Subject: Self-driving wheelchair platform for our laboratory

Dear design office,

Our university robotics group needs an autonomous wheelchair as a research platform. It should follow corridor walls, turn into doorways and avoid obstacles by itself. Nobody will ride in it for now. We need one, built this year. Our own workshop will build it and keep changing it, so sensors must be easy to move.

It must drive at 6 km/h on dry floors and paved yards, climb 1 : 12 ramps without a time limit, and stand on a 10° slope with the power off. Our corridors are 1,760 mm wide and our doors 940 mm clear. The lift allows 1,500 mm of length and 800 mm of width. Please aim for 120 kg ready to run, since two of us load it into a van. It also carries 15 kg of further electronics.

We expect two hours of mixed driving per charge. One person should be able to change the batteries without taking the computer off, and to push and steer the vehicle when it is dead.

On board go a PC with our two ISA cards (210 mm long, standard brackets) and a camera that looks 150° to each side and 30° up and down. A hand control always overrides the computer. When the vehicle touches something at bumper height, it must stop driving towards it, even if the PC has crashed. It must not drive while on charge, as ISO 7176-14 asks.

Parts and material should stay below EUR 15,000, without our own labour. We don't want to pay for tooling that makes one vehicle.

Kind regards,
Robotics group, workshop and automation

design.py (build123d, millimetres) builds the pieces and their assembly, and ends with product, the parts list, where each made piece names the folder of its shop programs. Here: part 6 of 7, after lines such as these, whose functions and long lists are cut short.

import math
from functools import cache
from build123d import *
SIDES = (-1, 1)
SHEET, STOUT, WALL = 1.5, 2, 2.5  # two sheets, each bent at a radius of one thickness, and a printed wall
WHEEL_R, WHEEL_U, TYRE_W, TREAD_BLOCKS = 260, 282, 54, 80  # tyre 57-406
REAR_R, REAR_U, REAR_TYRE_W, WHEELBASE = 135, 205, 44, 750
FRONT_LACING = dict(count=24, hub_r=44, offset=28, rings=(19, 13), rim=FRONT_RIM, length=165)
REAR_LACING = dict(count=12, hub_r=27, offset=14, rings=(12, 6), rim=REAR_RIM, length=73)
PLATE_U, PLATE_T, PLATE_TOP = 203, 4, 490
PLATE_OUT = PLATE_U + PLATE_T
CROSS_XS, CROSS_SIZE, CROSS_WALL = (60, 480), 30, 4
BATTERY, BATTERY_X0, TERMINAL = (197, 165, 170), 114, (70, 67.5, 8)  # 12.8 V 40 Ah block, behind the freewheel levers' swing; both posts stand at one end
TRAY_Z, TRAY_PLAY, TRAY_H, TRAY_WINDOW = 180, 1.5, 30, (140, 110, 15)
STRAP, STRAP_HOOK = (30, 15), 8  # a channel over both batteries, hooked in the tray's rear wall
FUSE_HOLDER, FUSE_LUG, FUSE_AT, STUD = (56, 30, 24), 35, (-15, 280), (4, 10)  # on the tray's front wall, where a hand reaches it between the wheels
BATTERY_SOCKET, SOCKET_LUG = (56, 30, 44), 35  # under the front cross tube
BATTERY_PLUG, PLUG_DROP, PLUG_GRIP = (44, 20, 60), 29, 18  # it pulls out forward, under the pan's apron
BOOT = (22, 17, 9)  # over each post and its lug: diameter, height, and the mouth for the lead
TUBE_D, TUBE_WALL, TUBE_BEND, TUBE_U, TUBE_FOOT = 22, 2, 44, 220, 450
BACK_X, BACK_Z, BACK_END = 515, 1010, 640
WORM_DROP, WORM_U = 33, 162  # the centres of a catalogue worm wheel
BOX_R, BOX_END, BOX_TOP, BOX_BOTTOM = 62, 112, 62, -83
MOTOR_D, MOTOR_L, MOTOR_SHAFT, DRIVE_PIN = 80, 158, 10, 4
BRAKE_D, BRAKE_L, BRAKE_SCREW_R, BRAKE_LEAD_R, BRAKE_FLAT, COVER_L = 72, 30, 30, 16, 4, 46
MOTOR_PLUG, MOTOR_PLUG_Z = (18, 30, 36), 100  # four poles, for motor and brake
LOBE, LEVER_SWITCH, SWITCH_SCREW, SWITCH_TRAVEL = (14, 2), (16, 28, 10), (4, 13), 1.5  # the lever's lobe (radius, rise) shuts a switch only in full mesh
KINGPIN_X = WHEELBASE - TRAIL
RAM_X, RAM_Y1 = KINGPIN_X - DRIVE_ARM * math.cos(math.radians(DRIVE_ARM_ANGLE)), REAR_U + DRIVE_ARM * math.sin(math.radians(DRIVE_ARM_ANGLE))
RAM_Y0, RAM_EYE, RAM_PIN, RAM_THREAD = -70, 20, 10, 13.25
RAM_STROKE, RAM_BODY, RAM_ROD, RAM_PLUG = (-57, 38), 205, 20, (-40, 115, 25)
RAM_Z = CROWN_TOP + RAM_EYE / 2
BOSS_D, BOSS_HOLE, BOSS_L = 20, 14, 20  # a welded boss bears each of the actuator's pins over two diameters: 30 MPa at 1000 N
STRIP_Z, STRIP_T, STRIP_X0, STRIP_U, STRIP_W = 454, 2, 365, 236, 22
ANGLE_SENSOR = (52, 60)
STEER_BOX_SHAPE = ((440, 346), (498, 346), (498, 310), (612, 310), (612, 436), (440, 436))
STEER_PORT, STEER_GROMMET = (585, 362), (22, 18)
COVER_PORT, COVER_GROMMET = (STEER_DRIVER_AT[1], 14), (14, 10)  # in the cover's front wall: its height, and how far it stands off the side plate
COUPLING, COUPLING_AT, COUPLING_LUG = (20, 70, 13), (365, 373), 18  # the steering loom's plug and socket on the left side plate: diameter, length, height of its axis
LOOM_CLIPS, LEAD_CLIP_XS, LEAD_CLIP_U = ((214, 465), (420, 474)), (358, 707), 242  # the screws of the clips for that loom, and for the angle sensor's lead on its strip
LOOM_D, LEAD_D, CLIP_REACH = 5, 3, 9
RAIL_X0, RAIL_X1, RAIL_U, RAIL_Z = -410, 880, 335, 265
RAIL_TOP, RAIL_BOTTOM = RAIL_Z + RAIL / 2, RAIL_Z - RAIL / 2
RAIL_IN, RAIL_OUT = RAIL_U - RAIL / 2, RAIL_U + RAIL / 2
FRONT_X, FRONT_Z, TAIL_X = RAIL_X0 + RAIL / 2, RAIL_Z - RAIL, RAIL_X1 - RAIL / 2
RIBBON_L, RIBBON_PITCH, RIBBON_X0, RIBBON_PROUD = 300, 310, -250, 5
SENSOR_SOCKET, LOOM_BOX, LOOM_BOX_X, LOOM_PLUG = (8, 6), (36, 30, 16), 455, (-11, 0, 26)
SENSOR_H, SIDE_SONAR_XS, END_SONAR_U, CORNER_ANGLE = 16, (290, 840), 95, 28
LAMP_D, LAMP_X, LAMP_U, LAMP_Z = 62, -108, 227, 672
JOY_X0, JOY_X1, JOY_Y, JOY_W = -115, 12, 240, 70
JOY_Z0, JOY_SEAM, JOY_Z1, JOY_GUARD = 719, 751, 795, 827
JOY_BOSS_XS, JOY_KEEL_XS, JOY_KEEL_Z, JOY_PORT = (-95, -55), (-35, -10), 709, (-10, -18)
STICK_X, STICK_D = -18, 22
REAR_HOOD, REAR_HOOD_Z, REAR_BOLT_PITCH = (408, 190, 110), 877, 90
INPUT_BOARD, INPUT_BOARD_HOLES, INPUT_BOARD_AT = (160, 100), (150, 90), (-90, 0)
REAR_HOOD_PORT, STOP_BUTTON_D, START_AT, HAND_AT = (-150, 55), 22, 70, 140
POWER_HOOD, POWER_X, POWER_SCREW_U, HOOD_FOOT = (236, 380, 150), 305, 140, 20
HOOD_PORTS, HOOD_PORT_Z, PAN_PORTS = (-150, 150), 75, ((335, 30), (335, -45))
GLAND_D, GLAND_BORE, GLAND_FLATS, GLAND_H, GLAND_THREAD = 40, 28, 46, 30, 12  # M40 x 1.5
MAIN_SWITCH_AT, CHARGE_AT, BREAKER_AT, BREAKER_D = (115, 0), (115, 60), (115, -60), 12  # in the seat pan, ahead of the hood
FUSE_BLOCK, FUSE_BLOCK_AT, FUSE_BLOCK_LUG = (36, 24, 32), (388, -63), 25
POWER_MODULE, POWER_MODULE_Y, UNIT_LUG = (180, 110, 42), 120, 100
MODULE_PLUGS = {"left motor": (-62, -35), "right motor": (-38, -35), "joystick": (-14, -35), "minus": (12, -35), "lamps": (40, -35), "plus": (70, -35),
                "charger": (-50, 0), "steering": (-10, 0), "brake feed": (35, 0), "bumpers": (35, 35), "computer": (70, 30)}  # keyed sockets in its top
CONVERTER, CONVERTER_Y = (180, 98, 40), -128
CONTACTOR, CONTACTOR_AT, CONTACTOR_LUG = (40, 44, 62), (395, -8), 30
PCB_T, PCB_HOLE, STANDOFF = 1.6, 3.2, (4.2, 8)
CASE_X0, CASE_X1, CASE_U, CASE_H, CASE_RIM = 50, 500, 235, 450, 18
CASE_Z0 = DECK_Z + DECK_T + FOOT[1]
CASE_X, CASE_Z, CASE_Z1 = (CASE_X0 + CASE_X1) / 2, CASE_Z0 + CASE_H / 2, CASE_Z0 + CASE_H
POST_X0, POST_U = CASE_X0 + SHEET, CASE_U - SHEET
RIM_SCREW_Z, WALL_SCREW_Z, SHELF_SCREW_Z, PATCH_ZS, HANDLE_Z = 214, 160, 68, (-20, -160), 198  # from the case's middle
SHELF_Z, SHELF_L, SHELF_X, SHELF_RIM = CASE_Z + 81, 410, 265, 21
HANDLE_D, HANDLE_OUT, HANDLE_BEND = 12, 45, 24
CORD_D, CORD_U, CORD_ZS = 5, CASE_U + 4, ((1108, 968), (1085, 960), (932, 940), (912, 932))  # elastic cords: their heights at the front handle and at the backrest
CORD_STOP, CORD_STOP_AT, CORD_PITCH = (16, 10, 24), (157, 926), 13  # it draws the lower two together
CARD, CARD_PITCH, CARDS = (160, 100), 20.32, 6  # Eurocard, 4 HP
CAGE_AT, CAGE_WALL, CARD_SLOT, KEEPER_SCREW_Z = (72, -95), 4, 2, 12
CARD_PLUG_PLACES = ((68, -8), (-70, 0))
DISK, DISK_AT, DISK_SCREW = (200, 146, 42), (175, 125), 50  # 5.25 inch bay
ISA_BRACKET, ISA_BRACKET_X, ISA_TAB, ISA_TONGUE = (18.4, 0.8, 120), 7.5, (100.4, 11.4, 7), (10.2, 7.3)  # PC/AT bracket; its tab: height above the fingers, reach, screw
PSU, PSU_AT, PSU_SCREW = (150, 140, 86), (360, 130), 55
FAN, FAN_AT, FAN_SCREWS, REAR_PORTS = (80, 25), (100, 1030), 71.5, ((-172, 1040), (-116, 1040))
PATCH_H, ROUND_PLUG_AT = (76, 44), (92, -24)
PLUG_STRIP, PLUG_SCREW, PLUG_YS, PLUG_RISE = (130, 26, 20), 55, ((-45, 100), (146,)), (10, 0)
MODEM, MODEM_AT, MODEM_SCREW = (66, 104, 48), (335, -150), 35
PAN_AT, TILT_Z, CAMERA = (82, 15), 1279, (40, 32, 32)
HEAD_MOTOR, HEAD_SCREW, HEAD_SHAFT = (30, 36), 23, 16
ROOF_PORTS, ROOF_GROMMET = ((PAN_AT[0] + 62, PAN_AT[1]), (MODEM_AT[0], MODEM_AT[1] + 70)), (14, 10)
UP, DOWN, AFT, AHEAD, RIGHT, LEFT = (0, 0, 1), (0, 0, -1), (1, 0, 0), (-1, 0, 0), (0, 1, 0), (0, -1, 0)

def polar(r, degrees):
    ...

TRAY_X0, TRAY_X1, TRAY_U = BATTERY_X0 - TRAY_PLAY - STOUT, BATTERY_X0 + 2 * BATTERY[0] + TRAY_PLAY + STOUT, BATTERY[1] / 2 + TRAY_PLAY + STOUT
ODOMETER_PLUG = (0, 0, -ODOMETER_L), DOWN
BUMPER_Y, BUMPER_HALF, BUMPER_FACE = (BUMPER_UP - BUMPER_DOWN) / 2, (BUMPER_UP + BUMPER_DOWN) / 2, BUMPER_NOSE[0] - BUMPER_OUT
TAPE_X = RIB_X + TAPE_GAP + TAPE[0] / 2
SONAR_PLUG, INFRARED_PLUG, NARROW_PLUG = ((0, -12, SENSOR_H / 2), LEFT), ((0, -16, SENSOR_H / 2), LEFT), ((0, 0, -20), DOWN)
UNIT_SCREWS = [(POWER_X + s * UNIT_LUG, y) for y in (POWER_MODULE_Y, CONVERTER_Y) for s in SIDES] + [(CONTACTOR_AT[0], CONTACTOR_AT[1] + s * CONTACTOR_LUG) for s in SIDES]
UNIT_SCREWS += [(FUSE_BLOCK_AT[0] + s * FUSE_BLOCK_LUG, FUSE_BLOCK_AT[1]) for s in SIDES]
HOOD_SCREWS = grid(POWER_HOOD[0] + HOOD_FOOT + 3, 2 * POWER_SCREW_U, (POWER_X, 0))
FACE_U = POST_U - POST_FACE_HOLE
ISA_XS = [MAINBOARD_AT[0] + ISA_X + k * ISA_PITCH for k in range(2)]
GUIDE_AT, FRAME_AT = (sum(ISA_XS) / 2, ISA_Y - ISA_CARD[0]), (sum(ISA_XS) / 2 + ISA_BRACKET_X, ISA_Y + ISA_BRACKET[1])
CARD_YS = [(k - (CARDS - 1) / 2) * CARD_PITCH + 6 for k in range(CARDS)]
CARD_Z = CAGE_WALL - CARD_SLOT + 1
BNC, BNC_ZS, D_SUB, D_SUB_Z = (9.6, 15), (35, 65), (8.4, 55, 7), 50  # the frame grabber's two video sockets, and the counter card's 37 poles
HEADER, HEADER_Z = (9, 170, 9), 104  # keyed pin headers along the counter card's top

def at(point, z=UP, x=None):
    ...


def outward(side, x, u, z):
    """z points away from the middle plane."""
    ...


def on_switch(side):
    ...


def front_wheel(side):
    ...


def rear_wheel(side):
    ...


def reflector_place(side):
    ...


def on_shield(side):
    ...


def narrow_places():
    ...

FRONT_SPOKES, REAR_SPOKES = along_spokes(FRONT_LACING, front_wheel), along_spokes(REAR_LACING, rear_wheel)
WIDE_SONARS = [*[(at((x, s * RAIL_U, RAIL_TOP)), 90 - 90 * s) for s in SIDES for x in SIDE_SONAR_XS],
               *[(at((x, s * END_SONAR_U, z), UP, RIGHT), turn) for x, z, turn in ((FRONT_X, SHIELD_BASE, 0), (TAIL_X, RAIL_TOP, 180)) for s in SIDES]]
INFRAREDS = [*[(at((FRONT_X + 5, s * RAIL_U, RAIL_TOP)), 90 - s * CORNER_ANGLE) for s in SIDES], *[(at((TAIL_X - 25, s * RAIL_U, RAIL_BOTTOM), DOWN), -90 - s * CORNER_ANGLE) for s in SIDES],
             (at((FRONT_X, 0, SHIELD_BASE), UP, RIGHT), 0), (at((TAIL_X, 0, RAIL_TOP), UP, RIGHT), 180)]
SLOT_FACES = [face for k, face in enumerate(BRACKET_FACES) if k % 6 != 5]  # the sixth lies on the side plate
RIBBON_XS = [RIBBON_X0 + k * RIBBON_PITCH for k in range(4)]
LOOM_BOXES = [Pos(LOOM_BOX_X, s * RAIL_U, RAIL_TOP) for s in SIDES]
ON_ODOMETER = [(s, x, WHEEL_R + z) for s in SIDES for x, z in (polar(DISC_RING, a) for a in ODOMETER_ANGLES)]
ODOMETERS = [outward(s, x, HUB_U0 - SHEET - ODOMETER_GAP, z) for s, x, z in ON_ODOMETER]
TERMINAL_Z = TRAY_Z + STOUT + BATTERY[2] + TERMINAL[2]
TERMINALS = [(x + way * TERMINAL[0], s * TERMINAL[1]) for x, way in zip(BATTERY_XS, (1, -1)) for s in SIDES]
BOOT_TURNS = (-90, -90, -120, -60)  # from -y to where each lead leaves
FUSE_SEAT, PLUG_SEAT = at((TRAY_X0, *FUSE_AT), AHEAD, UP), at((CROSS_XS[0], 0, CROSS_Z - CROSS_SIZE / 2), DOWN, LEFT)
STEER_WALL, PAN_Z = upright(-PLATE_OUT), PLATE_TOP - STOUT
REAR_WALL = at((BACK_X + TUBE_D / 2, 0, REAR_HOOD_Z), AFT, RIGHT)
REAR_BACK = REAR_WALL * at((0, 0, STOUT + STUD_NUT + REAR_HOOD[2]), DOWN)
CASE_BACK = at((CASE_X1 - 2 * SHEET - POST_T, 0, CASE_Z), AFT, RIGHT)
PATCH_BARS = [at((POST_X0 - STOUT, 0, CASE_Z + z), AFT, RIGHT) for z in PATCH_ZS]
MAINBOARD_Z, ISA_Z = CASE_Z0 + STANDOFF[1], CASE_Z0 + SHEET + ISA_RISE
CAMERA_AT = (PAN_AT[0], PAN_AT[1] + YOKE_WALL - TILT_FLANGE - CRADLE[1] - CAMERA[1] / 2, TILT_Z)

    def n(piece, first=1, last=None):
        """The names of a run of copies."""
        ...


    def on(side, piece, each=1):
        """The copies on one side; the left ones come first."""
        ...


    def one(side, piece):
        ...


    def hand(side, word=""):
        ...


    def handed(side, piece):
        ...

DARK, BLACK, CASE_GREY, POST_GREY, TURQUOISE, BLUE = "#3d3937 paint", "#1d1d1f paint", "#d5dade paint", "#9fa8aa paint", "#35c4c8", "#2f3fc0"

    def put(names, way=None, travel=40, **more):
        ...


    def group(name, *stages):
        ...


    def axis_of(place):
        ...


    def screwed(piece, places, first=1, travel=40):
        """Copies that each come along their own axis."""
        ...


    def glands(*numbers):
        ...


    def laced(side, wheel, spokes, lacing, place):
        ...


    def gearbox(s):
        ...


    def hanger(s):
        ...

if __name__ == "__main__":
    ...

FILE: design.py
    def rear_fork(s):
        out, inner = (0, s, 0), (0, -s, 0)
        rings = lambda k: [on(s, f"Rear bearing {ring}", 2)[k] for ring in ("outer", "inner")]
        return [
            put(on(s, "Kingpin bush", 2)[0], DOWN), put(on(s, "Kingpin bush", 2)[1], UP),
            group(hand(s, "rear wheel"), *laced(s, "Rear", REAR_SPOKES, REAR_LACING, rear_wheel), put(rings(0), inner), put(one(s, "Hub spacer"), out, 60), put(rings(1), out),
                  put(on(s, "Axle spacer", 2)[0], inner), put(on(s, "Axle spacer", 2)[1], out)),
            group(hand(s, "fork"), put(one(s, "Fork crown")), put(one(s, "Kingpin"), UP), put(on(s, "Fork leg", 2) + ["Pin boss-2"] * (s > 0), DOWN),
                  put("@" + hand(s, "rear wheel"), DOWN, 200), put(one(s, "Rear axle"), out, 100), put(one(s, "Rear axle nut"), inner)),
            put("@" + hand(s, "fork"), DOWN, 140), put(one(s, "Kingpin clip"), AHEAD, 20), put(one(s, "Rod bolt"), DOWN, 60), put(one(s, "Rod spacer"), UP, 50),
        ]

    def drive_wheel(s):
        out, inner = (0, s, 0), (0, -s, 0)
        return [group(hand(s, "wheel"), *laced(s, "Drive", FRONT_SPOKES, FRONT_LACING, front_wheel), put(one(s, "Spoke reflector"), axis_of(reflector_place(s)), 30), put(one(s, "Odometer disc"), inner), put(on(s, "Disc screw", 4), inner)),
                put("@" + hand(s, "wheel"), out, 80), put(one(s, "Hub washer"), out), put(one(s, "Hub nut"), out)]

    def armrest(s):
        out, inner, arm = (0, s, 0), (0, -s, 0), "Lamp arm-1" if s < 0 else "Joystick arm-1"
        return [group(hand(s, "armrest"), put(one(s, "Armrest tube")), put(on(s, "Armrest stay", 2), out), put(arm, out), put(on(s, "Tube plug", 3)[:2], DOWN), put(one(s, "Side panel"), out), put(one(s, "Panel band"), out),
                      put([*on(s, "Panel screw", 2), *on(s, "Band screw", 2), one(s, "Panel knob")], out),
                      put(one(s, "Headlamp"), inner), put(one(s, "Lamp screw"), out)),
                put("@" + hand(s, "armrest"), UP, 100), put(on(s, "Socket bolt", 3), out), put([*on(s, "Socket nut", 2), one(s, "Socket knob")], inner, 12)]

    def nose_shield(s):
        places = [on_shield(s) * p for p in (at((0, 0, 0), AHEAD), outward(s, 0, 0, 0))]
        return [group(hand(s, "shield"), put(handed(s, "nose shield")),
                      put(one(s, "Side marker"), axis_of(places[1])), put(one(s, "Shield cap"), UP)),
                put(one(s, "Shield foot"), UP), put(one(s, "Shield washer"), UP), put(one(s, "Shield bolt"), UP), put("@" + hand(s, "shield"), UP), put(on(s, "Shield screw", 2), axis_of(places[0]))]

    def side_rail(s):
        """Nuts and ribbons slide in from the ends."""
        return group(hand(s, "rail"), put(one(s, "Side rail")), *[put(name, AHEAD, 1300) for name in on(s, "Ribbon switch", 4)[::-1]],
                     put(on(s, "Bracket nut", 5)[2], AHEAD, 900), put(on(s, "Bracket nut", 5)[0], AHEAD, 100), put(on(s, "Sensor nut", 2) + n("Sensor nut", 15 + (s > 0)), AFT, 650),
                     put(on(s, "Clamp nut", 2)[1], AHEAD, 170), put(n("Sensor nut", 9 + (s > 0)), AHEAD), put(n("Sensor nut", 11 + (s > 0)), AFT, 70), put(one(s, "Rail cap"), AHEAD))

    order = [
        put("Side plate-1"), put([*n("Bearer", 1, 2), *n("Cross tube", 1, 2), "Rear beam-1", "Axle tie-1"], RIGHT), put("Side plate-2", RIGHT),
        group("stirrup", put("Stirrup-1"), put("Pin boss-1", UP, 60)), put("@stirrup", DOWN),
        put(n("Kingpin sleeve", 1, 2), AFT), put(["Gusset-1", "Gusset-3"], DOWN, 60), put(["Gusset-2", "Gusset-4"], UP), *[put(on(s, "Socket", 3), (0, s, 0)) for s in SIDES],
        put(["Actuator case-1", "Actuator rod-1"], DOWN, 200), put("Actuator pin-1", DOWN, 60), *[put(name, path=[[0, 0, rise], [0, -50, 0], [100, 0, 0]]) for name, rise in (("Actuator washer-1", 15), ("Actuator nut-1", 12))],
        *[step for s in SIDES for step in (*gearbox(s), *hanger(s), *rear_fork(s))],
        group("track rod", put("Track rod-1"), *[step for s in SIDES for step in (
            group(hand(s, "rod end"), put([one(s, "Rod end"), one(s, "Rod ball")]), put(one(s, "Toe nut"), (0, -s, 0), 25)), put("@" + hand(s, "rod end"), (0, s, 0)))]),
        put("@track rod", UP), put(n("Rod nut", 1, 2), UP),
        put("Steering pin-1", path=[[0, 0, -RAM_EYE - BOSS_L - 1], [-60, 0, 0]]), put("Spring cotter-1", RIGHT),
        put("Plate grommet-1", LEFT), put("Steering driver-1", LEFT), put(n("Driver screw", 1, 2), LEFT), put("Steering cover-1", LEFT), put(n("Steering cover screw", 1, 3), LEFT), put("Cover grommet-1", AHEAD),
        put(["Loom coupling-1", *n("Loom clip", 1, 2)], LEFT), put(["Coupling screw-1", *n("Loom clip screw", 1, 2)], LEFT),
        group("angle sensor", put("Sensor strip-1"), put(["Angle sensor-1", "Angle sensor shaft-1"], UP), put(n("Angle sensor screw", 1, 3), DOWN), put(n("Lead clip", 1, 2), UP), put(n("Lead clip screw", 1, 2), UP)),
        put("@angle sensor", UP, 110), put(n("Strip screw", 1, 2), LEFT, 15), put("Angle set screw-1", AFT),
        put(n("Guide washer", 1, 4), UP, 5), put(n("Tray guide", 1, 2), UP, 250), put(n("Tray guide screw", 1, 4), UP, 20),
        put(["Battery socket-1", "Battery plug-1"], DOWN), put(n("Battery socket screw", 1, 2), DOWN),
        group("power case", put("Seat pan-1"), put([*n("Standoff", 1, 4), *n("Clinch nut", 1, len(UNIT_SCREWS + HOOD_SCREWS))], DOWN), *glands(7, 8),
              put(["Main switch-1", "Charge breaker-1"], DOWN, 60), put(["Panel nut-4", "Breaker nut-1", "Charge socket-1"], UP, 60), put("Panel nut-5", DOWN),
              put(["Power module-1", "Converter-1", "Contactor-1", "Fuse block-1", "Stop board-1"], UP), put([*n("Unit screw", 1, len(UNIT_SCREWS)), *n("Board screw", 1, 4)], UP)),
        put("@power case", UP, 100), put(n("Pan screw", 1, 4), UP), group("power hood", put("Power hood-1"), *glands(1, 2)), put("@power hood", UP, 160), put(n("Hood screw", 1, 4), UP),
        group("strap", put("Battery strap-1"), put(n("Battery pad", 1, 2), DOWN)),

        group("batteries", put("Battery tray-1"), put("Strap nut-1", DOWN), put(n("Fuse stud", 1, 2), AFT), put("Main fuse-1", AHEAD), put(n("Fuse nut", 1, 2), AHEAD),
              put("Battery-1", UP, 210), put("Battery-2", UP, 210), put("@strap", path=[[-STRAP_HOOK - 2 * STOUT, 0, 0], [0, 0, 40]]), put("Strap screw-1", UP),
              put(n("Terminal screw", 1, 4), UP), put(n("Terminal boot", 1, 4), UP)),
        put("@batteries", AHEAD, 640), put(n("Tray stop", 1, 2), path=[[0, 0, 200], [-450, 0, 0]]), put(n("Tray screw", 1, 2), UP, 15),
        *[step for s in SIDES for step in (
            group(hand(s, "outrigger"), put(one(s, "Outrigger")), put(on(s, "Outrigger nut", 2), AFT, 100), put(one(s, "Outrigger cap"), AHEAD)), put("@" + hand(s, "outrigger"), DOWN, 60), put(on(s, "Outrigger screw", 2), (0, s, 0)), *drive_wheel(s))],
        group("front rail", put("Front rail-1"), put(n("Sensor nut", 13), LEFT, 380), *[step for s in SIDES for step in (
            put(on(s, "Clamp nut", 2)[0], (0, s, 0), 340),
            put([f"Sensor nut-{5 + (s > 0)}", one(s, "Shield nut"), one(s, "Packer nut"), on(s, "Bracket nut", 5)[1]], (0, s, 0), 300),
            group(hand(s, "bumper"), put(one(s, "Front bumper")), put(one(s, "Tape switch"), (0, s, 0), 360), put(one(s, "Bumper cap"), (0, s, 0))), put("@" + hand(s, "bumper"), (0, s, 0), 360))]),
        put(n("Packer", 1, 2), UP), put("@front rail", UP), put(["Rail bolt-2", "Rail bolt-4"], DOWN, 70),
        group("under rail", put("Cross rail-1"), *[put(on(s, "Bracket nut", 5)[4], (0, s, 0), 110) for s in SIDES]), put("@under rail", DOWN),
        group("tail rail", put("Cross rail-2"), put("Sensor nut-14", LEFT, 340), *[put([f"Sensor nut-{7 + (s > 0)}", one(s, "Tail ribbon")], (0, s, 0), 320) for s in SIDES]),
        *[step for s in SIDES for step in (
            put(on(s, "Angle bracket", 3)[2], (0, s, 0)), put(one(s, "Plate bolt"), (0, s, 0), 25), put(one(s, "Plate nut"), (0, -s, 0), 20), put(on(s, "Bracket screw", 5)[4], UP, 20),
            group(hand(s, "post"), put(one(s, "Rail post")), put(on(s, "Bracket nut", 5)[3], UP)), put("@" + hand(s, "post"), (0, s, 0)), put(on(s, "Sunk bolt", 2)[0], (0, s, 0), 70),
            side_rail(s), put("@" + hand(s, "rail"), (0, s, 0), 60), put(on(s, "Rail bolt", 2)[0], UP, 70), put(on(s, "Angle bracket", 3)[:2], DOWN),
            *screwed("Bracket screw", SLOT_FACES[5 * (s > 0):][:4], 1 + 5 * (s > 0), 18))],
        put("@tail rail", AFT, 60), put("Sunk bolt-2", LEFT, 70), put("Sunk bolt-4", RIGHT, 70), put(n("Corner ribbon", 1, 2), AFT, 60),
        put([*n("Wide sonar", 1, 6), *n("Infrared switch", 1, 2), "Infrared switch-5", *n("Loom box", 1, 2)], UP, 300), put([*n("Wide sonar", 7, 8), "Infrared switch-6"], path=[[0, 0, 15], [60, 0, 0]]), put(n("Infrared switch", 3, 4), DOWN),
        put([*n("Sensor screw", 1, 10), *n("Sensor screw", 13, 16)], UP, 22), put(n("Sensor screw", 11, 12), DOWN),
        put(n("Sonar clamp", 1, 4), UP), put(n("Clamp screw", 1, 4), UP, 22), *screwed("Narrow sonar", narrow_places()), *[put(name, path=[[round(-25 * v, 3) for v in axis_of(p)], [0, 0, 100]]) for name, p in zip(n("Sonar nut", 1, 4), narrow_places())],  # down between socket and tyre, then onto the barrel
        *[step for s in SIDES for step in (group(hand(s, "backrest"), put(one(s, "Backrest tube")), put(on(s, "Tube plug", 3)[2], DOWN), put(one(s, "Push grip"), AFT, 90)), put("@" + hand(s, "backrest"), UP, 100))],
        put("Backrest board-1", AHEAD), put(n("Backrest bolt", 1, 4), AHEAD, 50), put(n("Backrest nut", 1, 4), AFT),
        *[step for s in SIDES for step in (*nose_shield(s), *armrest(s))],
        group("joystick", put("Joystick hood-1"), put("Joystick-1", UP), put("Panel nut-1", DOWN), put("Joystick gasket-1", DOWN), put("Joystick tray-1", DOWN), put(n("Joystick screw", 1, 2), DOWN, 50), put("Joystick grommet-1", DOWN)),
        put("@joystick", path=[[0, 0, 30], [0, 80, 0]]), put(n("Keel screw", 1, 2), LEFT),
        group("rear plate", put("Rear plate-1"), put(n("Standoff", 5, 8), AHEAD), put("Input board-1", AFT), put(n("Board screw", 5, 8), AFT)),
        group("rear hood", put("Rear hood-1"), *glands(3, 4), put(["Stop button-1", "Start button-1", "Hand switch-1"], AFT, 50), put(["Panel nut-2", *n("Panel nut", 6, 7)], AHEAD, 50)),
        put("@rear plate", AFT), put(n("Rear box bolt", 1, 4), AHEAD, 50), put(n("Rear plate nut", 1, 4), AFT), put("@rear hood", AFT, 130), put(n("Rear box nut", 1, 4), AFT),
        put(n("Armrest pad", 1, 2), UP), put("Deck-1", UP), put(n("Deck bolt", 1, 4), UP, 70), put(n("Deck nut", 1, 4), DOWN, 15), put(n("Case foot", 1, 4), UP),
        group("computer", put("Case floor-1"), put(n("Standoff", 9, 12), DOWN), put(["Mainboard-1", "Computer supply-1"], UP), put(n("Board screw", 9, 12), UP), put(n("Computer screw", 1, 2), DOWN),
              put(["Frame grabber-1", "Counter card-1"], UP), put("Card guide-1", path=[[0, -8, 0], [0, 0, 140]]), put("Slot frame-1", path=[[0, 20, 0], [0, 0, 140]]),
              put([*n("Guide screw", 1, 2), *n("Slot frame screw", 1, 2), *n("Card screw", 1, 2)], UP, 140), *[put(one(s, "Floor lug"), (0, s, 0)) for s in SIDES]),
        put("@computer", UP), put(n("Foot bolt", 1, 4), UP), put(n("Foot nut", 1, 4), DOWN, 15),
        *[group(hand(s, "wall"), put(one(s, "Case wall")), put([f"Case post-{k + (s > 0)}" for k in (1, 3)], (0, s, 0)), put(on(s, "Wall screw", 4), (0, -s, 0)),
                put(one(s, "Case band"), (0, s, 0)), put(on(s, "Handle block", 2), (0, s, 0)), put(one(s, "Carry handle"), (0, s, 0)), put(on(s, "Carry screw", 2), (0, -s, 0))) for s in SIDES],
        group("shelf", put("Case shelf-1"), put(["Card cage-1", "Disk drive-1"], UP), put(n("Cage screw", 3, 4), UP), put(n("Computer screw", 3, 4), DOWN),
              put(n("Sonar card", 1, CARDS), AHEAD, 170), put("Card keeper-1", AHEAD), put(n("Cage screw", 1, 2), AHEAD)),
        group("upper patch", put("Upper patch bar-1"), put([*n("Plug strip", 1, 2), "Round plug-1"], AHEAD), put([*n("Plug screw", 1, 4), "Panel nut-3"], AFT)),
        group("lower patch", put("Lower patch bar-1"), put("Plug strip-3", AHEAD), put(n("Plug screw", 5, 6), AFT)),
        group("back", put("Case back-1"), *glands(5, 6), put("Fan-1", AHEAD), put(n("Fan screw", 1, 2), AFT)),
        group("case", put("@shelf"), put("@back", AFT), *[put("@" + hand(s, "wall"), (0, s, 0), 60) for s in SIDES],
              *[put(on(s, "Shelf screw", 2), path=[[0, -s * 30, 0], [0, 0, -320]]) for s in SIDES],
              *[put([f"Back screw-{k}", f"Back screw-{k + 2}"], path=[[-40, 0, 0], [0, 0, z]]) for k, z in ((1, 90), (2, -90))],
              put(["@upper patch", "@lower patch"], AHEAD), put(n("Patch screw", 1, 4), AHEAD), put(n("Front handle", 1, 2), AHEAD),
              *[put([f"Handle screw-{k}", f"Handle screw-{k + 2}"], path=[[20, 0, 0], [0, 0, z]]) for k, z in ((1, -50), (2, 50))]),
        put("@case", UP, 460), *[put(on(s, "Rim screw", 2), (0, s, 0)) for s in SIDES],
        group("head", put("Camera yoke-1"), put(["Tilt motor-1", "Tilt output-1"], RIGHT), put(n("Yoke screw", 3, 4), LEFT)),
        group("roof", put("Case roof-1"), put(n("Roof grommet", 1, 2), UP), put(["Pan motor-1", "Pan output-1"], DOWN), put(n("Pan motor screw", 1, 2), UP), put("@head", UP), put(n("Yoke screw", 1, 2), UP),
              put("Camera cradle-1", LEFT), put(n("Cradle screw", 1, 2), LEFT), put("Camera-1", LEFT), put("Camera screw-1", UP),
              *[put(on(s, "Roof lug", 3), (0, s, 0)) for s in SIDES], put(n("Roof clip", 1, 2), AHEAD),
              put("Radio modem-1", UP), put(n("Modem screw", 1, 2), DOWN), put("Modem bow-1", UP, 60), put(n("Bow screw", 1, 2), UP)),
        put("@roof", UP, 60), put(n("Rim screw", 5, 6), LEFT), put(n("Rim screw", 7, 8), RIGHT), *[put(one(s, "Cord stop"), (0, s, 0)) for s in SIDES],
    ]

    def cable(d, colour, *way):
        """way: points on the frame, or (body, point); a cable leaves each point toward the middle of its neighbours."""
        way = [p if isinstance(p[0], str) else ("frame", p) for p in way]
        points = [Vector(*p) for _, p in way]
        runs = [(b - a).normalized() for a, b in zip(points, points[1:])]
        return {"d": d, "finish": f"{colour} plastic", "through": [[body, [round(v, 1) for v in p], [round(v, 3) for v in (a + b).normalized()]] for (body, _), p, a, b in zip(way, points, [runs[0], *runs], [*runs, runs[-1]])]}

    def through(centre, way, across, reach=22, before=None):
        """Straight through a port, that far off its middle."""
        return [tuple(Vector(centre) + Vector(across) + Vector(way) * run) for run in (-(before or reach), 0, reach)]

    def gland(centre, way, across):
        return through(centre, way, across, before=GLAND_H + 4)

    def pan_port(k, dx, dy):
        return gland((*PAN_PORTS[k], PLATE_TOP), UP, (dx, dy, 0))

    def hood_port(side, dy, dz):
        return gland((POWER_X + POWER_HOOD[0] / 2, HOOD_PORTS[side > 0], PLATE_TOP + HOOD_PORT_Z), AHEAD, (0, dy, dz))

    def box_port(end, dx, dy):
        """Into the rear box, from below (-1) or above (1)."""
        return gland((REAR_BACK.position.X - REAR_HOOD_PORT[1], REAR_HOOD_PORT[0], REAR_HOOD_Z + end * REAR_HOOD[1] / 2), (0, 0, -end), (dx, dy, 0))

    def case_port(k, dy, dz):
        return gland((CASE_BACK.position.X, *REAR_PORTS[k]), AHEAD, (0, dy, dz))

    def steer_port(dx, dz):
        return through((STEER_PORT[0], -PLATE_U - 2, STEER_PORT[1]), LEFT, (dx, 0, dz), 10)

    def cover_port(way, dz, reach):
        return through((STEER_BOX_SHAPE[0][0], -PLATE_OUT - COVER_PORT[1], COVER_PORT[0]), way, (0, 0, dz), reach)

    def plugged(mouth, way=UP, reach=22):
        """Out of a socket, from its floor."""
        return [tuple(Vector(mouth) + Vector(way) * run) for run in (-4, reach)]

    def sensor_lead(place, foot, way):
        socket = Plane(place * Plane(foot, z_dir=way).location)
        return plugged(socket.origin + socket.z_dir * SENSOR_SOCKET[1], socket.z_dir, 8)

    def module(socket):
        x, y = MODULE_PLUGS[socket]
        return plugged((POWER_X + x, POWER_MODULE_Y + y, PLATE_TOP + POWER_MODULE[2]))

    def post(k):
        """Out of a battery post's boot."""
        return [tuple(Vector(*TERMINALS[k], TERMINAL_Z + 2) + Vector(LEFT).rotate(Axis.Z, BOOT_TURNS[k]) * run) for run in (0, BOOT[0])]

    def over_edge(y):
        """Down the front battery's face, clear of the freewheel lever."""
        return [(BATTERY_X0 + 12 + dx, y, TRAY_Z + BATTERY[2] - 10 + dz) for dx, dz in (polar(22, a) for a in (90, 135, 180))]

    def clipped(place, d):
        """Through a P-clip, along its x."""
        return [tuple((place * Pos(run, CLIP_REACH, (d + STOUT) / 2)).position) for run in (-8, 0, 8)]

    def cord(s, k):
        """From its hook on the front handle to the backrest; the lower two pass through the cord stop."""
        z0, z1 = CORD_ZS[k]
        stop = through((CORD_STOP_AT[0], s * CORD_U, CORD_STOP_AT[1]), AFT, (0, 0, (2.5 - k) * CORD_PITCH), 10) if k > 1 else []
        x, r = POST_X0 - HANDLE_OUT, HANDLE_D / 2 + 1.5
        eye = [(x + dx, s * (FACE_U + du), z0) for dx, du in (polar(r, a) for a in range(315, 89, -45))]
        neck, ferrule = (x + 14, s * (FACE_U + 10), z0), (CASE_X0 - 8, s * (CORD_U - 1), z0 - (z0 - z1) / 16)
        return [cable(3, "#3d3937", *eye, neck), cable(10, "#6a6c68", neck, ferrule),
                cable(CORD_D, "#7d7a5c", ferrule, (CASE_X0 + 6, s * CORD_U, z0 - (z0 - z1) / 11), *stop, (CASE_X1 - 10, s * CORD_U, z1 + (z0 - z1) / 20), (BACK_X, s * (TUBE_U + 13.5), z1))]

    def input_plug(x, y):
        return plugged((INPUT_X + 4, INPUT_BOARD_AT[0] + x, REAR_HOOD_Z + INPUT_BOARD_AT[1] + y), AFT, 20)

    def rail_loom(s):
        """Each sensor has a lead of its own, with a plug; a side's leads run as one bundle in the rail's inner slot to the loom box."""
        k, top, slot, face = s > 0, RAIL_TOP + SENSOR_H / 2, s * (RAIL_IN + 8), s * (RAIL_OUT - 2.5)
        sonar, infrared = (lambda i, seats=seats, plug=plug: sensor_lead(seats[i][0] * Rot(0, 0, seats[i][1]), *plug) for seats, plug in ((WIDE_SONARS, SONAR_PLUG), (INFRAREDS, INFRARED_PLUG)))
        ahead, aside = (sensor_lead(p, *NARROW_PLUG) for p in narrow_places()[2 * k:][:2])
        nose, tail = [(-298, s * 300, 270), (-278, s * 312, RAIL_Z), (-255, slot, RAIL_Z)], [(822, s * 304, 267), (808, s * 314, RAIL_Z), (790, slot, RAIL_Z)]
        over_nose = [(-330, s * 324, 290), (-305, s * 311, 289), (-292, s * 305, 274), *nose[1:]]
        along_tail = [(846, s * 160, RAIL_Z), (848, s * 200, RAIL_Z), (848, s * 260, RAIL_Z), (838, s * 290, RAIL_Z), *tail]
        box = lambda way: [(LOOM_BOX_X + way * 42, s * 311, 266), (LOOM_BOX_X + way * 22, s * 299, 278), (LOOM_BOX_X + way * 9, s * 305, top), (LOOM_BOX_X + way * 7, s * (RAIL_U - LOOM_BOX[1] / 2), top)]
        return [
            cable(7, "grey", nose[-1], (-200, slot, RAIL_Z), (330, slot, RAIL_Z), (375, slot, RAIL_Z), *box(-1)),
            cable(6, "grey", tail[-1], (740, slot, RAIL_Z), (580, slot, RAIL_Z), (535, slot, RAIL_Z), *box(1)),
            cable(2, "grey", (RAIL_X0 + TAPE_X, s * 5, FRONT_Z + BUMPER_Y), (RAIL_X0 + TAPE_X + 1, s * 1.2, 215.5), (-446, s, 215), (-438, s, 213), (-422, s, 208), (-408, s, 202.5), (-372, s * 6, 202.5), (-358, s * 50, 225), (-348, s * 130, 249), (-340, s * 240, 255), *nose),
            cable(2, "grey", (RIBBON_XS[0] - RIBBON_L / 2, face, RAIL_Z), (-405, s * 356, 267), (-406, s * 357, 277), (-400, s * 356, 286), (-370, s * 352, 287), *over_nose),
            *[cable(2, "grey", (x + RIBBON_L / 2, face, RAIL_Z), (x + RIBBON_PITCH - RIBBON_L / 2, face, RAIL_Z)) for x in RIBBON_XS],
            cable(3, "grey", *infrared(k), *over_nose),
            cable(4, "black", *ahead, (-350, s * 62, 286), (-342, s * 130, 272), (-336, s * 240, 266), *nose),
            cable(4, "grey", *aside, (-290, s * 303, 312), (-300, s * 301, 290), (-292, s * 305, 274), *nose[1:]),
            cable(4, "black", *sonar(4 + k), (-350, s * 115, 255), (-338, s * 240, 260), *nose),
            cable(4, "grey", *sonar(2 * k), (305, s * 299, 296), (380, s * 300, 302), (440, s * 300, 300), (LOOM_BOX_X - 2, s * 308, top + 4), (LOOM_BOX_X, s * (RAIL_U - LOOM_BOX[1] / 2), top + 4)),
            cable(4, "grey", *sonar(2 * k + 1), (835, s * 300, 287), (830, s * 299, 275), *tail),
            cable(3, "grey", *sonar(6 + k), (828, s * 102, 286), (830, s * 125, 270), *along_tail),
            cable(3, "grey", *infrared(2 + k), (803, s * 309, 245), (801, s * 307, 258), (795, s * 316, RAIL_Z), (780, slot, RAIL_Z)),
            cable(2, "grey", (RAIL_X1 + 4, s * (RIBBON_L + 5), RAIL_Z), (RAIL_X1 + 4, s * 310, 270), (RAIL_X1 + 3, s * 310, 284), (870, s * 304, 288), (842, s * 296, 288), (832, s * 297, 277), *tail),
            cable(3, "grey", *infrared(4), (-350, -15, 254), (-344, -120, 257), (-335, -240, 263), *nose) if s < 0 else cable(3, "grey", *infrared(5), (823, 10, 286), (826, 110, 268), *along_tail),
        ]

    INPUT_X, STOP_Z, UNIT_Z = REAR_WALL.position.X + STANDOFF[1] + PCB_T, PAN_Z + STANDOFF[1] + PCB_T, PLATE_TOP + 22
    CONVERTER_SIDE, PLUG_X, PLUG_Z = CONVERTER_Y + CONVERTER[1] / 2, PATCH_BARS[0].position.X - PLUG_STRIP[2], CASE_Z + PATCH_ZS[0] + PLUG_RISE[0]
    CARD_FACES, CARD_PLUGS = [CAGE_AT[1] + y - PCB_T / 2 for y in CARD_YS], [(CAGE_AT[0] + CARD[0] / 2 + x, SHELF_Z + CARD_Z + CARD[1] / 2 + y) for x, y in CARD_PLUG_PLACES]
    CONTACTOR_Z, FUSES_Z, MOTOR_Z, BRAKE_END = PLATE_TOP + CONTACTOR[2], PLATE_TOP + FUSE_BLOCK[2], WHEEL_R - WORM_DROP, BOX_END + MOTOR_L + BRAKE_L

    MOTOR_PLUG_X, MOTOR_PLUG_TOP = BOX_END + MOTOR_PLUG_Z, MOTOR_Z + MOTOR_D / 2 - 3 + MOTOR_PLUG[0]
    FUSE_X, FUSE_Y, POLE_Z = TRAY_X0 - FUSE_HOLDER[2] / 2, FUSE_AT[0] - FUSE_HOLDER[1] / 2, PLUG_SEAT.position.Z - PLUG_DROP
    POLE_XS = (CROSS_XS[0] - BATTERY_SOCKET[1] / 2 + PLUG_GRIP - BATTERY_PLUG[2] + 16, CROSS_XS[0] + BATTERY_SOCKET[1] / 2)

    def header(y):
        """Down into one of the counter card's pin headers."""
        x, z = ISA_XS[1] + (PCB_T + HEADER[0]) / 2, ISA_Z + HEADER_Z + HEADER[2] / 2
        return [(x, y, z + 16), (x, y, z)]

    def card_socket(k, reach, z):
        """Into a socket on a card's bracket."""
        return [(ISA_XS[k] + ISA_BRACKET_X, FRAME_AT[1] + reach + run, ISA_Z + z) for run in (22, 0)]

    def switch_lead(s):
        return plugged((on_switch(s) * Pos(-LEVER_SWITCH[0] / 2, 6 - LEVER_SWITCH[1], 0)).position, AFT)

    def loom_plug(s):
        return plugged((LOOM_BOXES[s > 0] * Pos(LOOM_PLUG)).position)

    def coupling(end):
        return plugged((COUPLING_AT[0] + end * (COUPLING[1] / 2 + 4), -PLATE_OUT - COUPLING[2], COUPLING_AT[1]), (end, 0, 0), 6)

    # Rails, all:
    #   24 V 80 A   two batteries and the fuse in the flexible link between them, all on the tray; their plug, and the main switch; the contactor passes it to the power module (motors, limited to 30 A each, and lamps)
    #   24 V 15 A   charge socket, through its breaker to the batteries' side of the main switch; its third pole inhibits the power module (ISO 7176-14)
    #   24 V 7.5 A  fuse block, behind the contactor: steering driver (actuator, 3 A; it also feeds the angle sensor) and, through the contactor's auxiliary contact, the power module's brake feed
    #   24 V 10 A   fuse block, ahead of the contactor: converter, whose two outputs share their return
    #   24 V 5 A    converter: computer supply (5 V and 12 V: mainboard, cards, disk, fan, modem, camera, pan and tilt) and stop board
    #   12 V 3 A    converter: input board and sonar cards; the input board makes 5 V for the infrared switches and the bumpers
    # Brakes: each (0.28 A) is wired to its motor's socket and, by two cores of the motor's cable, to the power module, which lifts it only while it drives.
    #   The auxiliary contact cuts their feed, so that motors that run on as generators can't keep them lifted.
    # Stop chain: the stop button, both freewheel switches and the computer's beat hold the stop board's relay, which feeds the contactor's coil (0.3 A).
    #   Once the relay has dropped, only a fresh press of the start button pulls it in again. The beat comes, and the relay's state goes back, by the input board and the buttons' cable.
    #   The hand switch is wired to the input board: one contact takes the beat's place, and the other, by the bumpers' cable, makes the power module follow the joystick only.
    # Bumpers: each of the six lines ends in 8k2, so that a cut or unplugged lead counts as a touch. Without the computer, the input board inhibits the power module:
    #   forward for the nose, reverse for the tail, and both for as long as a side or rear corner is touched. The four ribbons and the corner of a side share one line.
    #   The module's creep input, 0.1 m/s, is kept for the sonars at nose and tail.
    #   After any inhibit the module waits until its demand has been to neutral.
    # Signals: the joystick and the counter card give speed and steering to the power module, where a moved joystick overrides, and the module gives the steering driver its set point;
    #   bumpers, infrared switches and sonars come by the rail looms to the input board; odometer switches, pan, tilt and the steering angle go to the counter card,
    #   the angle sensor to the steering driver, and the camera to the frame grabber.
    cables = [
        cable(8, "red", *post(0), (160, -66, 359), *over_edge(-66), (102, -64, 312), (FUSE_X - 2, -50, 297), (FUSE_X, FUSE_Y, FUSE_AT[1] + 14)),
        cable(8, "red", *post(2), (283, -44, 358), (233, -52, 358), (160, -53, 359), *over_edge(-53), (107, -56, 300), (102, -52, 273), (FUSE_X, FUSE_Y, FUSE_AT[1] - 14)),
        cable(8, "black", *post(1), (150, 60, 359), (100, 44, 370), (45, 24, 380), (POLE_XS[0], 13, 400), (POLE_XS[0], 11, POLE_Z - BATTERY_PLUG[1] / 2)),
        cable(8, "red", *post(3), (283, 44, 358), (233, 46, 358), (150, 42, 360), (100, 30, 373), (48, 4, 381), (POLE_XS[0], -9, 400), (POLE_XS[0], -11, POLE_Z - BATTERY_PLUG[1] / 2)),
        cable(8, "red", (POLE_XS[1], -12, POLE_Z - 6), (92, -12, POLE_Z - 5), (109, -12, 432), (MAIN_SWITCH_AT[0], -12, PAN_Z - 40)),
        cable(3, "red", (MAIN_SWITCH_AT[0] - 8, -14, PAN_Z - 40), (106, -24, 434), (110, -50, 432), (*BREAKER_AT, PAN_Z - 38)),
        cable(3, "red", (BREAKER_AT[0] - 7, BREAKER_AT[1], PAN_Z - 38), (102, -52, 425), (100, 0, 410), (104, 48, 430), (CHARGE_AT[0] - 4, CHARGE_AT[1], PLATE_TOP - 28)),
        cable(3, "black", (CHARGE_AT[0] + 4, CHARGE_AT[1], PLATE_TOP - 28), (116, 52, 440), (98, 30, 432), (POLE_XS[1], 18, POLE_Z)),
        cable(3, "grey", (CHARGE_AT[0], CHARGE_AT[1] - 4, PLATE_TOP - 28), (125, 52, 440), (180, 30, 428), (310, -30, 425), *pan_port(1, 7, 8), (330, -20, 585), (275, 90, 595), *module("charger")[::-1]),
        cable(8, "red", (MAIN_SWITCH_AT[0], 12, PAN_Z - 40), (135, 12, 418), (200, 14, 406), (318, 26, 412), *pan_port(0, 9, 0), (350, 22, 570), (380, 0, 588), (CONTACTOR_AT[0], 2, CONTACTOR_Z)),
        cable(8, "black", (POLE_XS[1], 12, POLE_Z - 6), (100, 18, 421), (175, 38, 408), (295, 42, 418), *pan_port(0, -4, 8), (328, 46, 560), (321, 68, 576), *module("minus")[::-1]),
        cable(8, "red", (CONTACTOR_AT[0] + 8, -16, CONTACTOR_Z), (400, 0, 602), (385, 60, 595), *module("plus")[::-1]),
        *[cable(4, "red", (x, y, CONTACTOR_Z), (x, -32, 575), (x, -52, 560), (x, -57, FUSES_Z)) for x, y in ((CONTACTOR_AT[0] - 8, 2), (CONTACTOR_AT[0] + 6, -20))],
        cable(3, "red", (394, -57, FUSES_Z), (394, -52, 535), (394, -41, 541), (394, CONTACTOR_AT[1] - CONTACTOR[0] / 2, 542)),
        cable(3, "red", (380, CONTACTOR_AT[1] + CONTACTOR[0] / 2, 542), (377, 35, 550), (360, 75, 582), (345, 108, 580), *module("brake feed")[::-1]),
        cable(4, "black", *module("minus"), (335, 60, 590), (360, -35, 590), (374, -57, 560), (375, -58, FUSES_Z)),
        cable(6, "black", (392, -70, FUSES_Z), (390, -76, 555), (382, -100, 558), (380, -106, PLATE_TOP + CONVERTER[2])),
        cable(9, "black", *plugged((MOTOR_PLUG_X, WORM_U, MOTOR_PLUG_TOP)), (232, 152, 352), (290, 85, 400), (325, 28, 430), *pan_port(0, -4, -7), (312, 30, 565), (278, 62, 584), *module("right motor")[::-1]),
        cable(9, "black", *plugged((MOTOR_PLUG_X, -WORM_U, MOTOR_PLUG_TOP)), (232, -152, 352), (295, -80, 400), *pan_port(1, -8, 0), (312, -30, 580), (256, 52, 598), *module("left motor")[::-1]),
        *[cable(4, "grey", *[(x, s * WORM_U, z) for x, z in ((BRAKE_END, MOTOR_Z + BRAKE_LEAD_R), (BRAKE_END + 26, MOTOR_Z + BRAKE_LEAD_R), (342, 263), (322, 284), (262, 284), (MOTOR_PLUG_X + MOTOR_PLUG[2] / 2, MOTOR_PLUG_TOP - 6))]) for s in SIDES],
        *[cable(3, "grey", *switch_lead(s), (100, s * 180, 332), (200, s * 182, 355), (310, s * 135, 395), (338, -45 + s * 25, 435), *pan_port(1, 0, s * 10), (315, -36 + s * 8, 540), (294, -26 + s * 6, 532), (290, -24 + s * 6, STOP_Z)) for s in SIDES],
        cable(4, "grey", (290, 10, STOP_Z), (296, 6, 530), (345, -5, 535), (CONTACTOR_AT[0] - CONTACTOR[1] / 2, -8, 530)),
        cable(4, "red", (250, CONVERTER_SIDE, UNIT_Z + 8), (250, -60, 526), (250, -44, 520), (250, -40, STOP_Z)),
        cable(6, "black", (378, -69, FUSES_Z), (372, -64, 555), (348, -48, 555), *pan_port(1, 8, 0)[::-1], (380, -70, 425), (540, -140, 385), (580, -170, 364), *steer_port(-4, 0), (574, -224, 372), (565, -220, 380)),
        cable(5, "black", (565, -218, 392), (580, -224, 382), *steer_port(4, 2)[::-1], (590, -160, 358), (580, -40, 352), ("actuator", (592, 20, 358)),
              *[("actuator", p) for p in plugged(Vector(RAM_X, RAM_Y0, RAM_Z) + RAM_PLUG, reach=10)[::-1]]),
        cable(3, "grey", *module("steering"), (305, 90, 605), (340, -30, 595), *pan_port(1, 7, -8)[::-1], (380, -82, 418), (538, -148, 378), (584, -172, 356), *steer_port(2, -5), (576, -228, 364), (565, -224, 372)),
        cable(LEAD_D, "grey", (KINGPIN_X, -REAR_U, STRIP_Z + STRIP_T + ANGLE_SENSOR[1] + 5), (716, -210, 534), (740, -228, 512), (742, -246, 472),
              *[p for x in LEAD_CLIP_XS[::-1] for p in clipped(at((x, -LEAD_CLIP_U, STRIP_Z + STRIP_T), UP, AHEAD), LEAD_D)], (338, -250, 448), (348, -242, 420), (390, -228, 400), *cover_port(AFT, 2.7, 15), (485, -218, 405)),
        cable(5, "#d8d2c8", (485, -218, 385), *cover_port(AHEAD, -1.7, 8), (420, -220, 381), *coupling(1)[::-1]),
        cable(LOOM_D, "#d8d2c8", *coupling(-1), (285, -219, 358), (225, -217, 375), (182, -214, 425), (186, -212, 462), *clipped(STEER_WALL * Pos(*LOOM_CLIPS[0]), LOOM_D), (385, -215, 483), *clipped(STEER_WALL * Pos(*LOOM_CLIPS[1]), LOOM_D),
              (438, -224, 484), (454, -239, 486), (505, -243, 497), (548, -244, 560), (552, -244, 760), (560, -246, 900), (590, -246, 1035), (570, -195, 1062), *case_port(0, 0, 8),
              (400, -160, 1020), (290, -20, 950), (225, 75, 885), (185, 80, 852), *card_socket(1, D_SUB[2], D_SUB_Z - 16)),
        cable(7, "#d8d2c8", (POWER_X + CONVERTER[0] / 2, -150, UNIT_Z + 8), (400, -152, 548), *hood_port(-1, -6, -5)[::-1], (485, -175, 560), (500, -196, 575), (535, -198, 585), (548, -238, 680), (600, -246, 770), (700, -240, 800), (735, -236, 910), (660, -238, 1030), (560, -180, 1036), *case_port(0, 0, -6),
              (440, -130, 1000), (400, 30, 920), (390, 90, 905), (385, 100, CASE_Z0 + SHEET + PSU[2])),
        cable(5, "#c9b9b4", (REAR_BACK.position.X - 42, 0, REAR_HOOD_Z), (575, -20, 865), (578, -120, 835), *box_port(-1, 8, 0)[::-1], (580, -150, 640), (540, -145, 572), *hood_port(-1, 6, 4), (370, -120, 575), (285, -30, 565), (275, 15, 540), (274, 23, STOP_Z)),
        cable(3, "#c9b9b4", (REAR_BACK.position.X - 42, -6, REAR_HOOD_Z - 5), (585, -25, 852), (572, -80, 838), *input_plug(-8, -41)[::-1]),
        *[cable(2, colour, (REAR_BACK.position.X - 42, START_AT, z), (584, START_AT - 10, z), (584, 16, z), (REAR_BACK.position.X - 42, 6, z)) for colour, z in (("red", REAR_HOOD_Z + 4), ("black", REAR_HOOD_Z - 4))],
        cable(3, "#c9b9b4", (REAR_BACK.position.X - 42, HAND_AT, REAR_HOOD_Z), (582, HAND_AT - 12, REAR_HOOD_Z + 10), (578, 60, REAR_HOOD_Z + 28), (574, 0, REAR_HOOD_Z + 32), *input_plug(58, 30)[::-1]),
        cable(4, "grey", *input_plug(58, -41), (580, -70, 830), (578, -135, 828), *box_port(-1, -8, 1)[::-1], (576, -140, 680), (580, -50, 630), (560, 100, 588), (515, 154, 572), *hood_port(1, 7, 3), (362, 156, 570), *module("bumpers")[::-1]),
        cable(5, "#d8d2c8", (350, -140, PLATE_TOP + CONVERTER[2]), (362, -150, 565), *hood_port(-1, -4, 7)[::-1], (535, -150, 580), (578, -143, 660), *box_port(-1, -2, 8), (576, -136, 828), *input_plug(-30, -41)[::-1]),
        cable(5, "#d8d2c8", *module("computer"), *hood_port(1, 0, 0)[::-1], (520, 140, 568), (580, 40, 610), (645, -110, 720), (668, -185, 860), (666, -192, 1000), (600, -178, 1048),
              *case_port(0, 8, 3), (400, -150, 1025), (290, -12, 962), (225, 78, 898), (185, 82, 868), *card_socket(1, D_SUB[2], D_SUB_Z)),
        cable(7, "#e6e6e6", *input_plug(0, -20), (578, -115, 885), *box_port(1, 0, 5)[::-1], (605, -158, 1040), (655, -185, 1045), (665, -160, 1075), (590, -128, 1072), *case_port(1, 0, 5), (400, -110, 1030), (290, -2, 975), (225, 82, 912), (185, 84, 884), *card_socket(1, D_SUB[2], D_SUB_Z + 16)),
        cable(7, "#e6e6e6", *input_plug(0, 41), (575, -128, 912), *box_port(1, 0, -6)[::-1], (610, -178, 1036), (668, -200, 1028), (680, -150, 1055), (600, -120, 1048), *case_port(1, 0, -6), (430, -120, 1040), (385, -125, 1100), (330, -145, 1142), (250, -148, 1142), (CARD_PLUGS[0][0], CARD_FACES[0] - 7, CARD_PLUGS[0][1])),
        cable(7, "#c9b9b4", *loom_plug(-1), (420, -305, 400), (398, -272, 480), (395, -250, 560), (392, -252, 700), (385, -254, 800), (420, -250, 900), (470, -250, 880), (540, -250, 750), (575, -175, 690), *box_port(-1, -5, -8), (578, -159, 850), *input_plug(-70, 0)[::-1]),
        cable(7, "#c9b9b4", *loom_plug(1), (460, 295, 410), (515, 255, 520), (560, 200, 580), (600, 20, 640), (592, -115, 690), *box_port(-1, 5, 9), (588, -110, 845), (578, -45, 872), *input_plug(70, 0)[::-1]),
        *[c for s in SIDES for c in rail_loom(s)],
        *[cable(4, "grey", *sensor_lead(place, *ODOMETER_PLUG), (x - 10, s * 155, z), (x - 45, s * 140, z + 4 * k), (10, s * 130 - 6 * k, 430), (5, 40 * s + 8 * k - 80, 560), (15, 30 * s + 8 * k - 80, 780), (25, 25 * s + 8 * k - 80, 885), (100, 25 * s + 8 * k - 80, 945), (152, 25 * s + 8 * k - 80, 952), *header(25 * s + 8 * k - 80))
          for k, place, (s, x, z) in zip((0, 1, 0, 1), ODOMETERS, ON_ODOMETER)],
        *[cable(3, "black", (LAMP_X + 64, s * LAMP_U, LAMP_Z), (-20, s * 212, 690), (-4, s * 200, 640), (-4, s * 175, 520), (15, s * 160, 440), (120, s * 100, 435), (300, 30 + s * 20, 440), *pan_port(0, 5, s * 10), (343, 42 + s * 8, 555), (345, 68, 568 + s * 2), *module("lamps")[::-1]) for s in SIDES],

        cable(5, "black", (STICK_X, JOY_Y, JOY_Z1 - 30), (-14, 228, 745), *through((JOY_PORT[0], JOY_Y + JOY_PORT[1], JOY_Z0), DOWN, (0, 0, 0), 10), (-8, 208, 670), (-10, 190, 560), (-8, 168, 500), (0, 150, 445), (110, 90, 428), (300, 32, 436), *pan_port(0, -11, 1), (312, 40, 550), (297, 66, 568), *module("joystick")[::-1]),
        # The head's leads rise along the pan axis, where panning only twists them, and fall in a slack arch to the roof
        cable(4, "#2a2a2c", ("tilt", (CAMERA_AT[0] + CAMERA[0] / 2, CAMERA_AT[1], TILT_Z)), ("tilt", (109, 6, 1292)), ("tilt", (108, 8, 1300)), ("pan", (84, 13, 1327)), (97, 15, 1346), (127, 14, 1334),
              *through((*ROOF_PORTS[0], CASE_Z1), DOWN, (0, -2.2, 0)), (220, 0, 1190), (345, 0, 1130), (350, -10, 1060), (250, 70, 990), (175, 105, 920), (153, 92, 884), *card_socket(0, BNC[1], BNC_ZS[1])),
        cable(3, "#2a2a2c", ("tilt", (CAMERA_AT[0] + CAMERA[0] / 2, CAMERA_AT[1], TILT_Z - 8)), ("tilt", (113, -1, 1284)), ("tilt", (113, 1, 1294)), ("pan", (79, 11, 1328)), (101, 10, 1346), (136, 6, 1328),
              *through((*ROOF_PORTS[0], CASE_Z1), DOWN, (3.3, 0, 0)), (228, 20, 1198), (375, 45, 1140), (385, 70, 1040), (365, 85, 930), (362, 86, CASE_Z0 + SHEET + PSU[2])),
        cable(4, "#2a2a2c", ("pan", (PAN_AT[0], 40, TILT_Z + 15)), ("pan", (79, 21, 1311)), (100, 19, 1341), (124, 25, 1332), *through((*ROOF_PORTS[0], CASE_Z1), DOWN, (0, 2.2, 0)), (225, 10, 1195), (355, 10, 1130), (358, 0, 1050), (230, -24, 975), (182, -24, 958), *header(-24)),
        cable(4, "#2a2a2c", (*PAN_AT, CASE_Z1 - SHEET - HEAD_MOTOR[1]), (100, 18, 1185), (240, 22, 1175), (365, 22, 1125), (366, 10, 1045), (232, -10, 972), (182, -10, 956), *header(-10)),
        cable(4, "grey", (MODEM_AT[0], MODEM_AT[1] + MODEM[1] / 2, CASE_Z1 + 20), (MODEM_AT[0], -86, 1263), *through((*ROOF_PORTS[1], CASE_Z1), DOWN, (0, 0, 0), 8), (380, -70, 1150), (385, -60, 1050), (380, -60, MAINBOARD_Z + PCB_T)),
        cable(9, "#c8a040", (330, PSU_AT[1] - PSU[1] / 2, 850), (330, 30, 862), (300, 5, 850), (290, 0, MAINBOARD_Z + PCB_T)),
        cable(5, "#c8a040", (350, 140, CASE_Z0 + SHEET + PSU[2]), (355, 138, 1000), (352, 130, 1095), (320, 125, 1125), (DISK_AT[0] + DISK[0] / 2, 125, 1125)),
        *[cable(2, colour, (420, 120 + y, CASE_Z0 + SHEET + PSU[2]), (435, 115 + y, 930), (478, 105 + y, 960), (482, 100 + y, FAN_AT[1] - FAN[0] / 2)) for colour, y in (("red", 0), ("black", 5))],
        # Flat cables loop from card to card: supply and sonar lines behind, the serial bus in front
        *[cable(1.5, "grey", (x, a - 7, z), (x + out, a - 7, z), (x + 1.5 * out, (a + b) / 2 - 7, z), (x + out, b - 8.5, z), (x, b - 8.5, z))
          for x, z, out in ((*CARD_PLUGS[0], 15), (*CARD_PLUGS[1], -14)) for a, b in zip(CARD_FACES, CARD_FACES[1:])],
        cable(3, "grey", (CARD_PLUGS[1][0], CARD_FACES[0] - 8, CARD_PLUGS[1][1]), (62, -150, 1146), (44, -152, 1120), (46, -152, 1060), (90, -150, 990), (150, -130, 958), *header(-128)),
        # Patch leads in the open front
        *[cable(5, TURQUOISE, (PLUG_X, y, PLUG_Z), (14, y, PLUG_Z - 25), (12, y - 6, 930), (14, y - 28, 902 + drop), (12, y - 48, 935), (14, y - 52, PLUG_Z - 25), (PLUG_X, y - 52, PLUG_Z)) for y, drop in ((-5, 0), (-20, 12))],
        *[cable(4, "#c7a894", (PLUG_X, 150 - 14 * k, PLUG_Z), (16, 145 - 14 * k, 965), (20, 80 - 8 * k, 890 - 10 * k), (22, -20, 872 - 12 * k), (24, -130, 905 - 10 * k), (40, -168, 935 - 6 * k), (110, -160 + 5 * k, 949), (152, -156 + 7 * k, 952), *header(-156 + 7 * k)) for k in range(3)],
        *[cable(3, TURQUOISE, (CARD_PLUGS[1][0], y - 6, CARD_PLUGS[1][1] - 4), (62, y - 6, 1143), (42, y + 15, 1135 + 4 * k), (36, 120, 1125 + 5 * k), (32, 185, 1090), (22, 175 - 5 * k, 1045), (PLUG_X + 6, 150 - 10 * k, PLUG_Z + PLUG_STRIP[1] / 2)) for k, y in enumerate(CARD_FACES[3:])],
        cable(4, TURQUOISE, (PLUG_X, 190, CASE_Z + PATCH_ZS[1]), (16, 185, 880), (20, 150, 935), (18, 100, 965), (PLUG_X - 2, ROUND_PLUG_AT[0], PLUG_Z - PLUG_RISE[0] + ROUND_PLUG_AT[1])),
        *[part for s in SIDES for k in range(len(CORD_ZS)) for part in cord(s, k)],
    ]
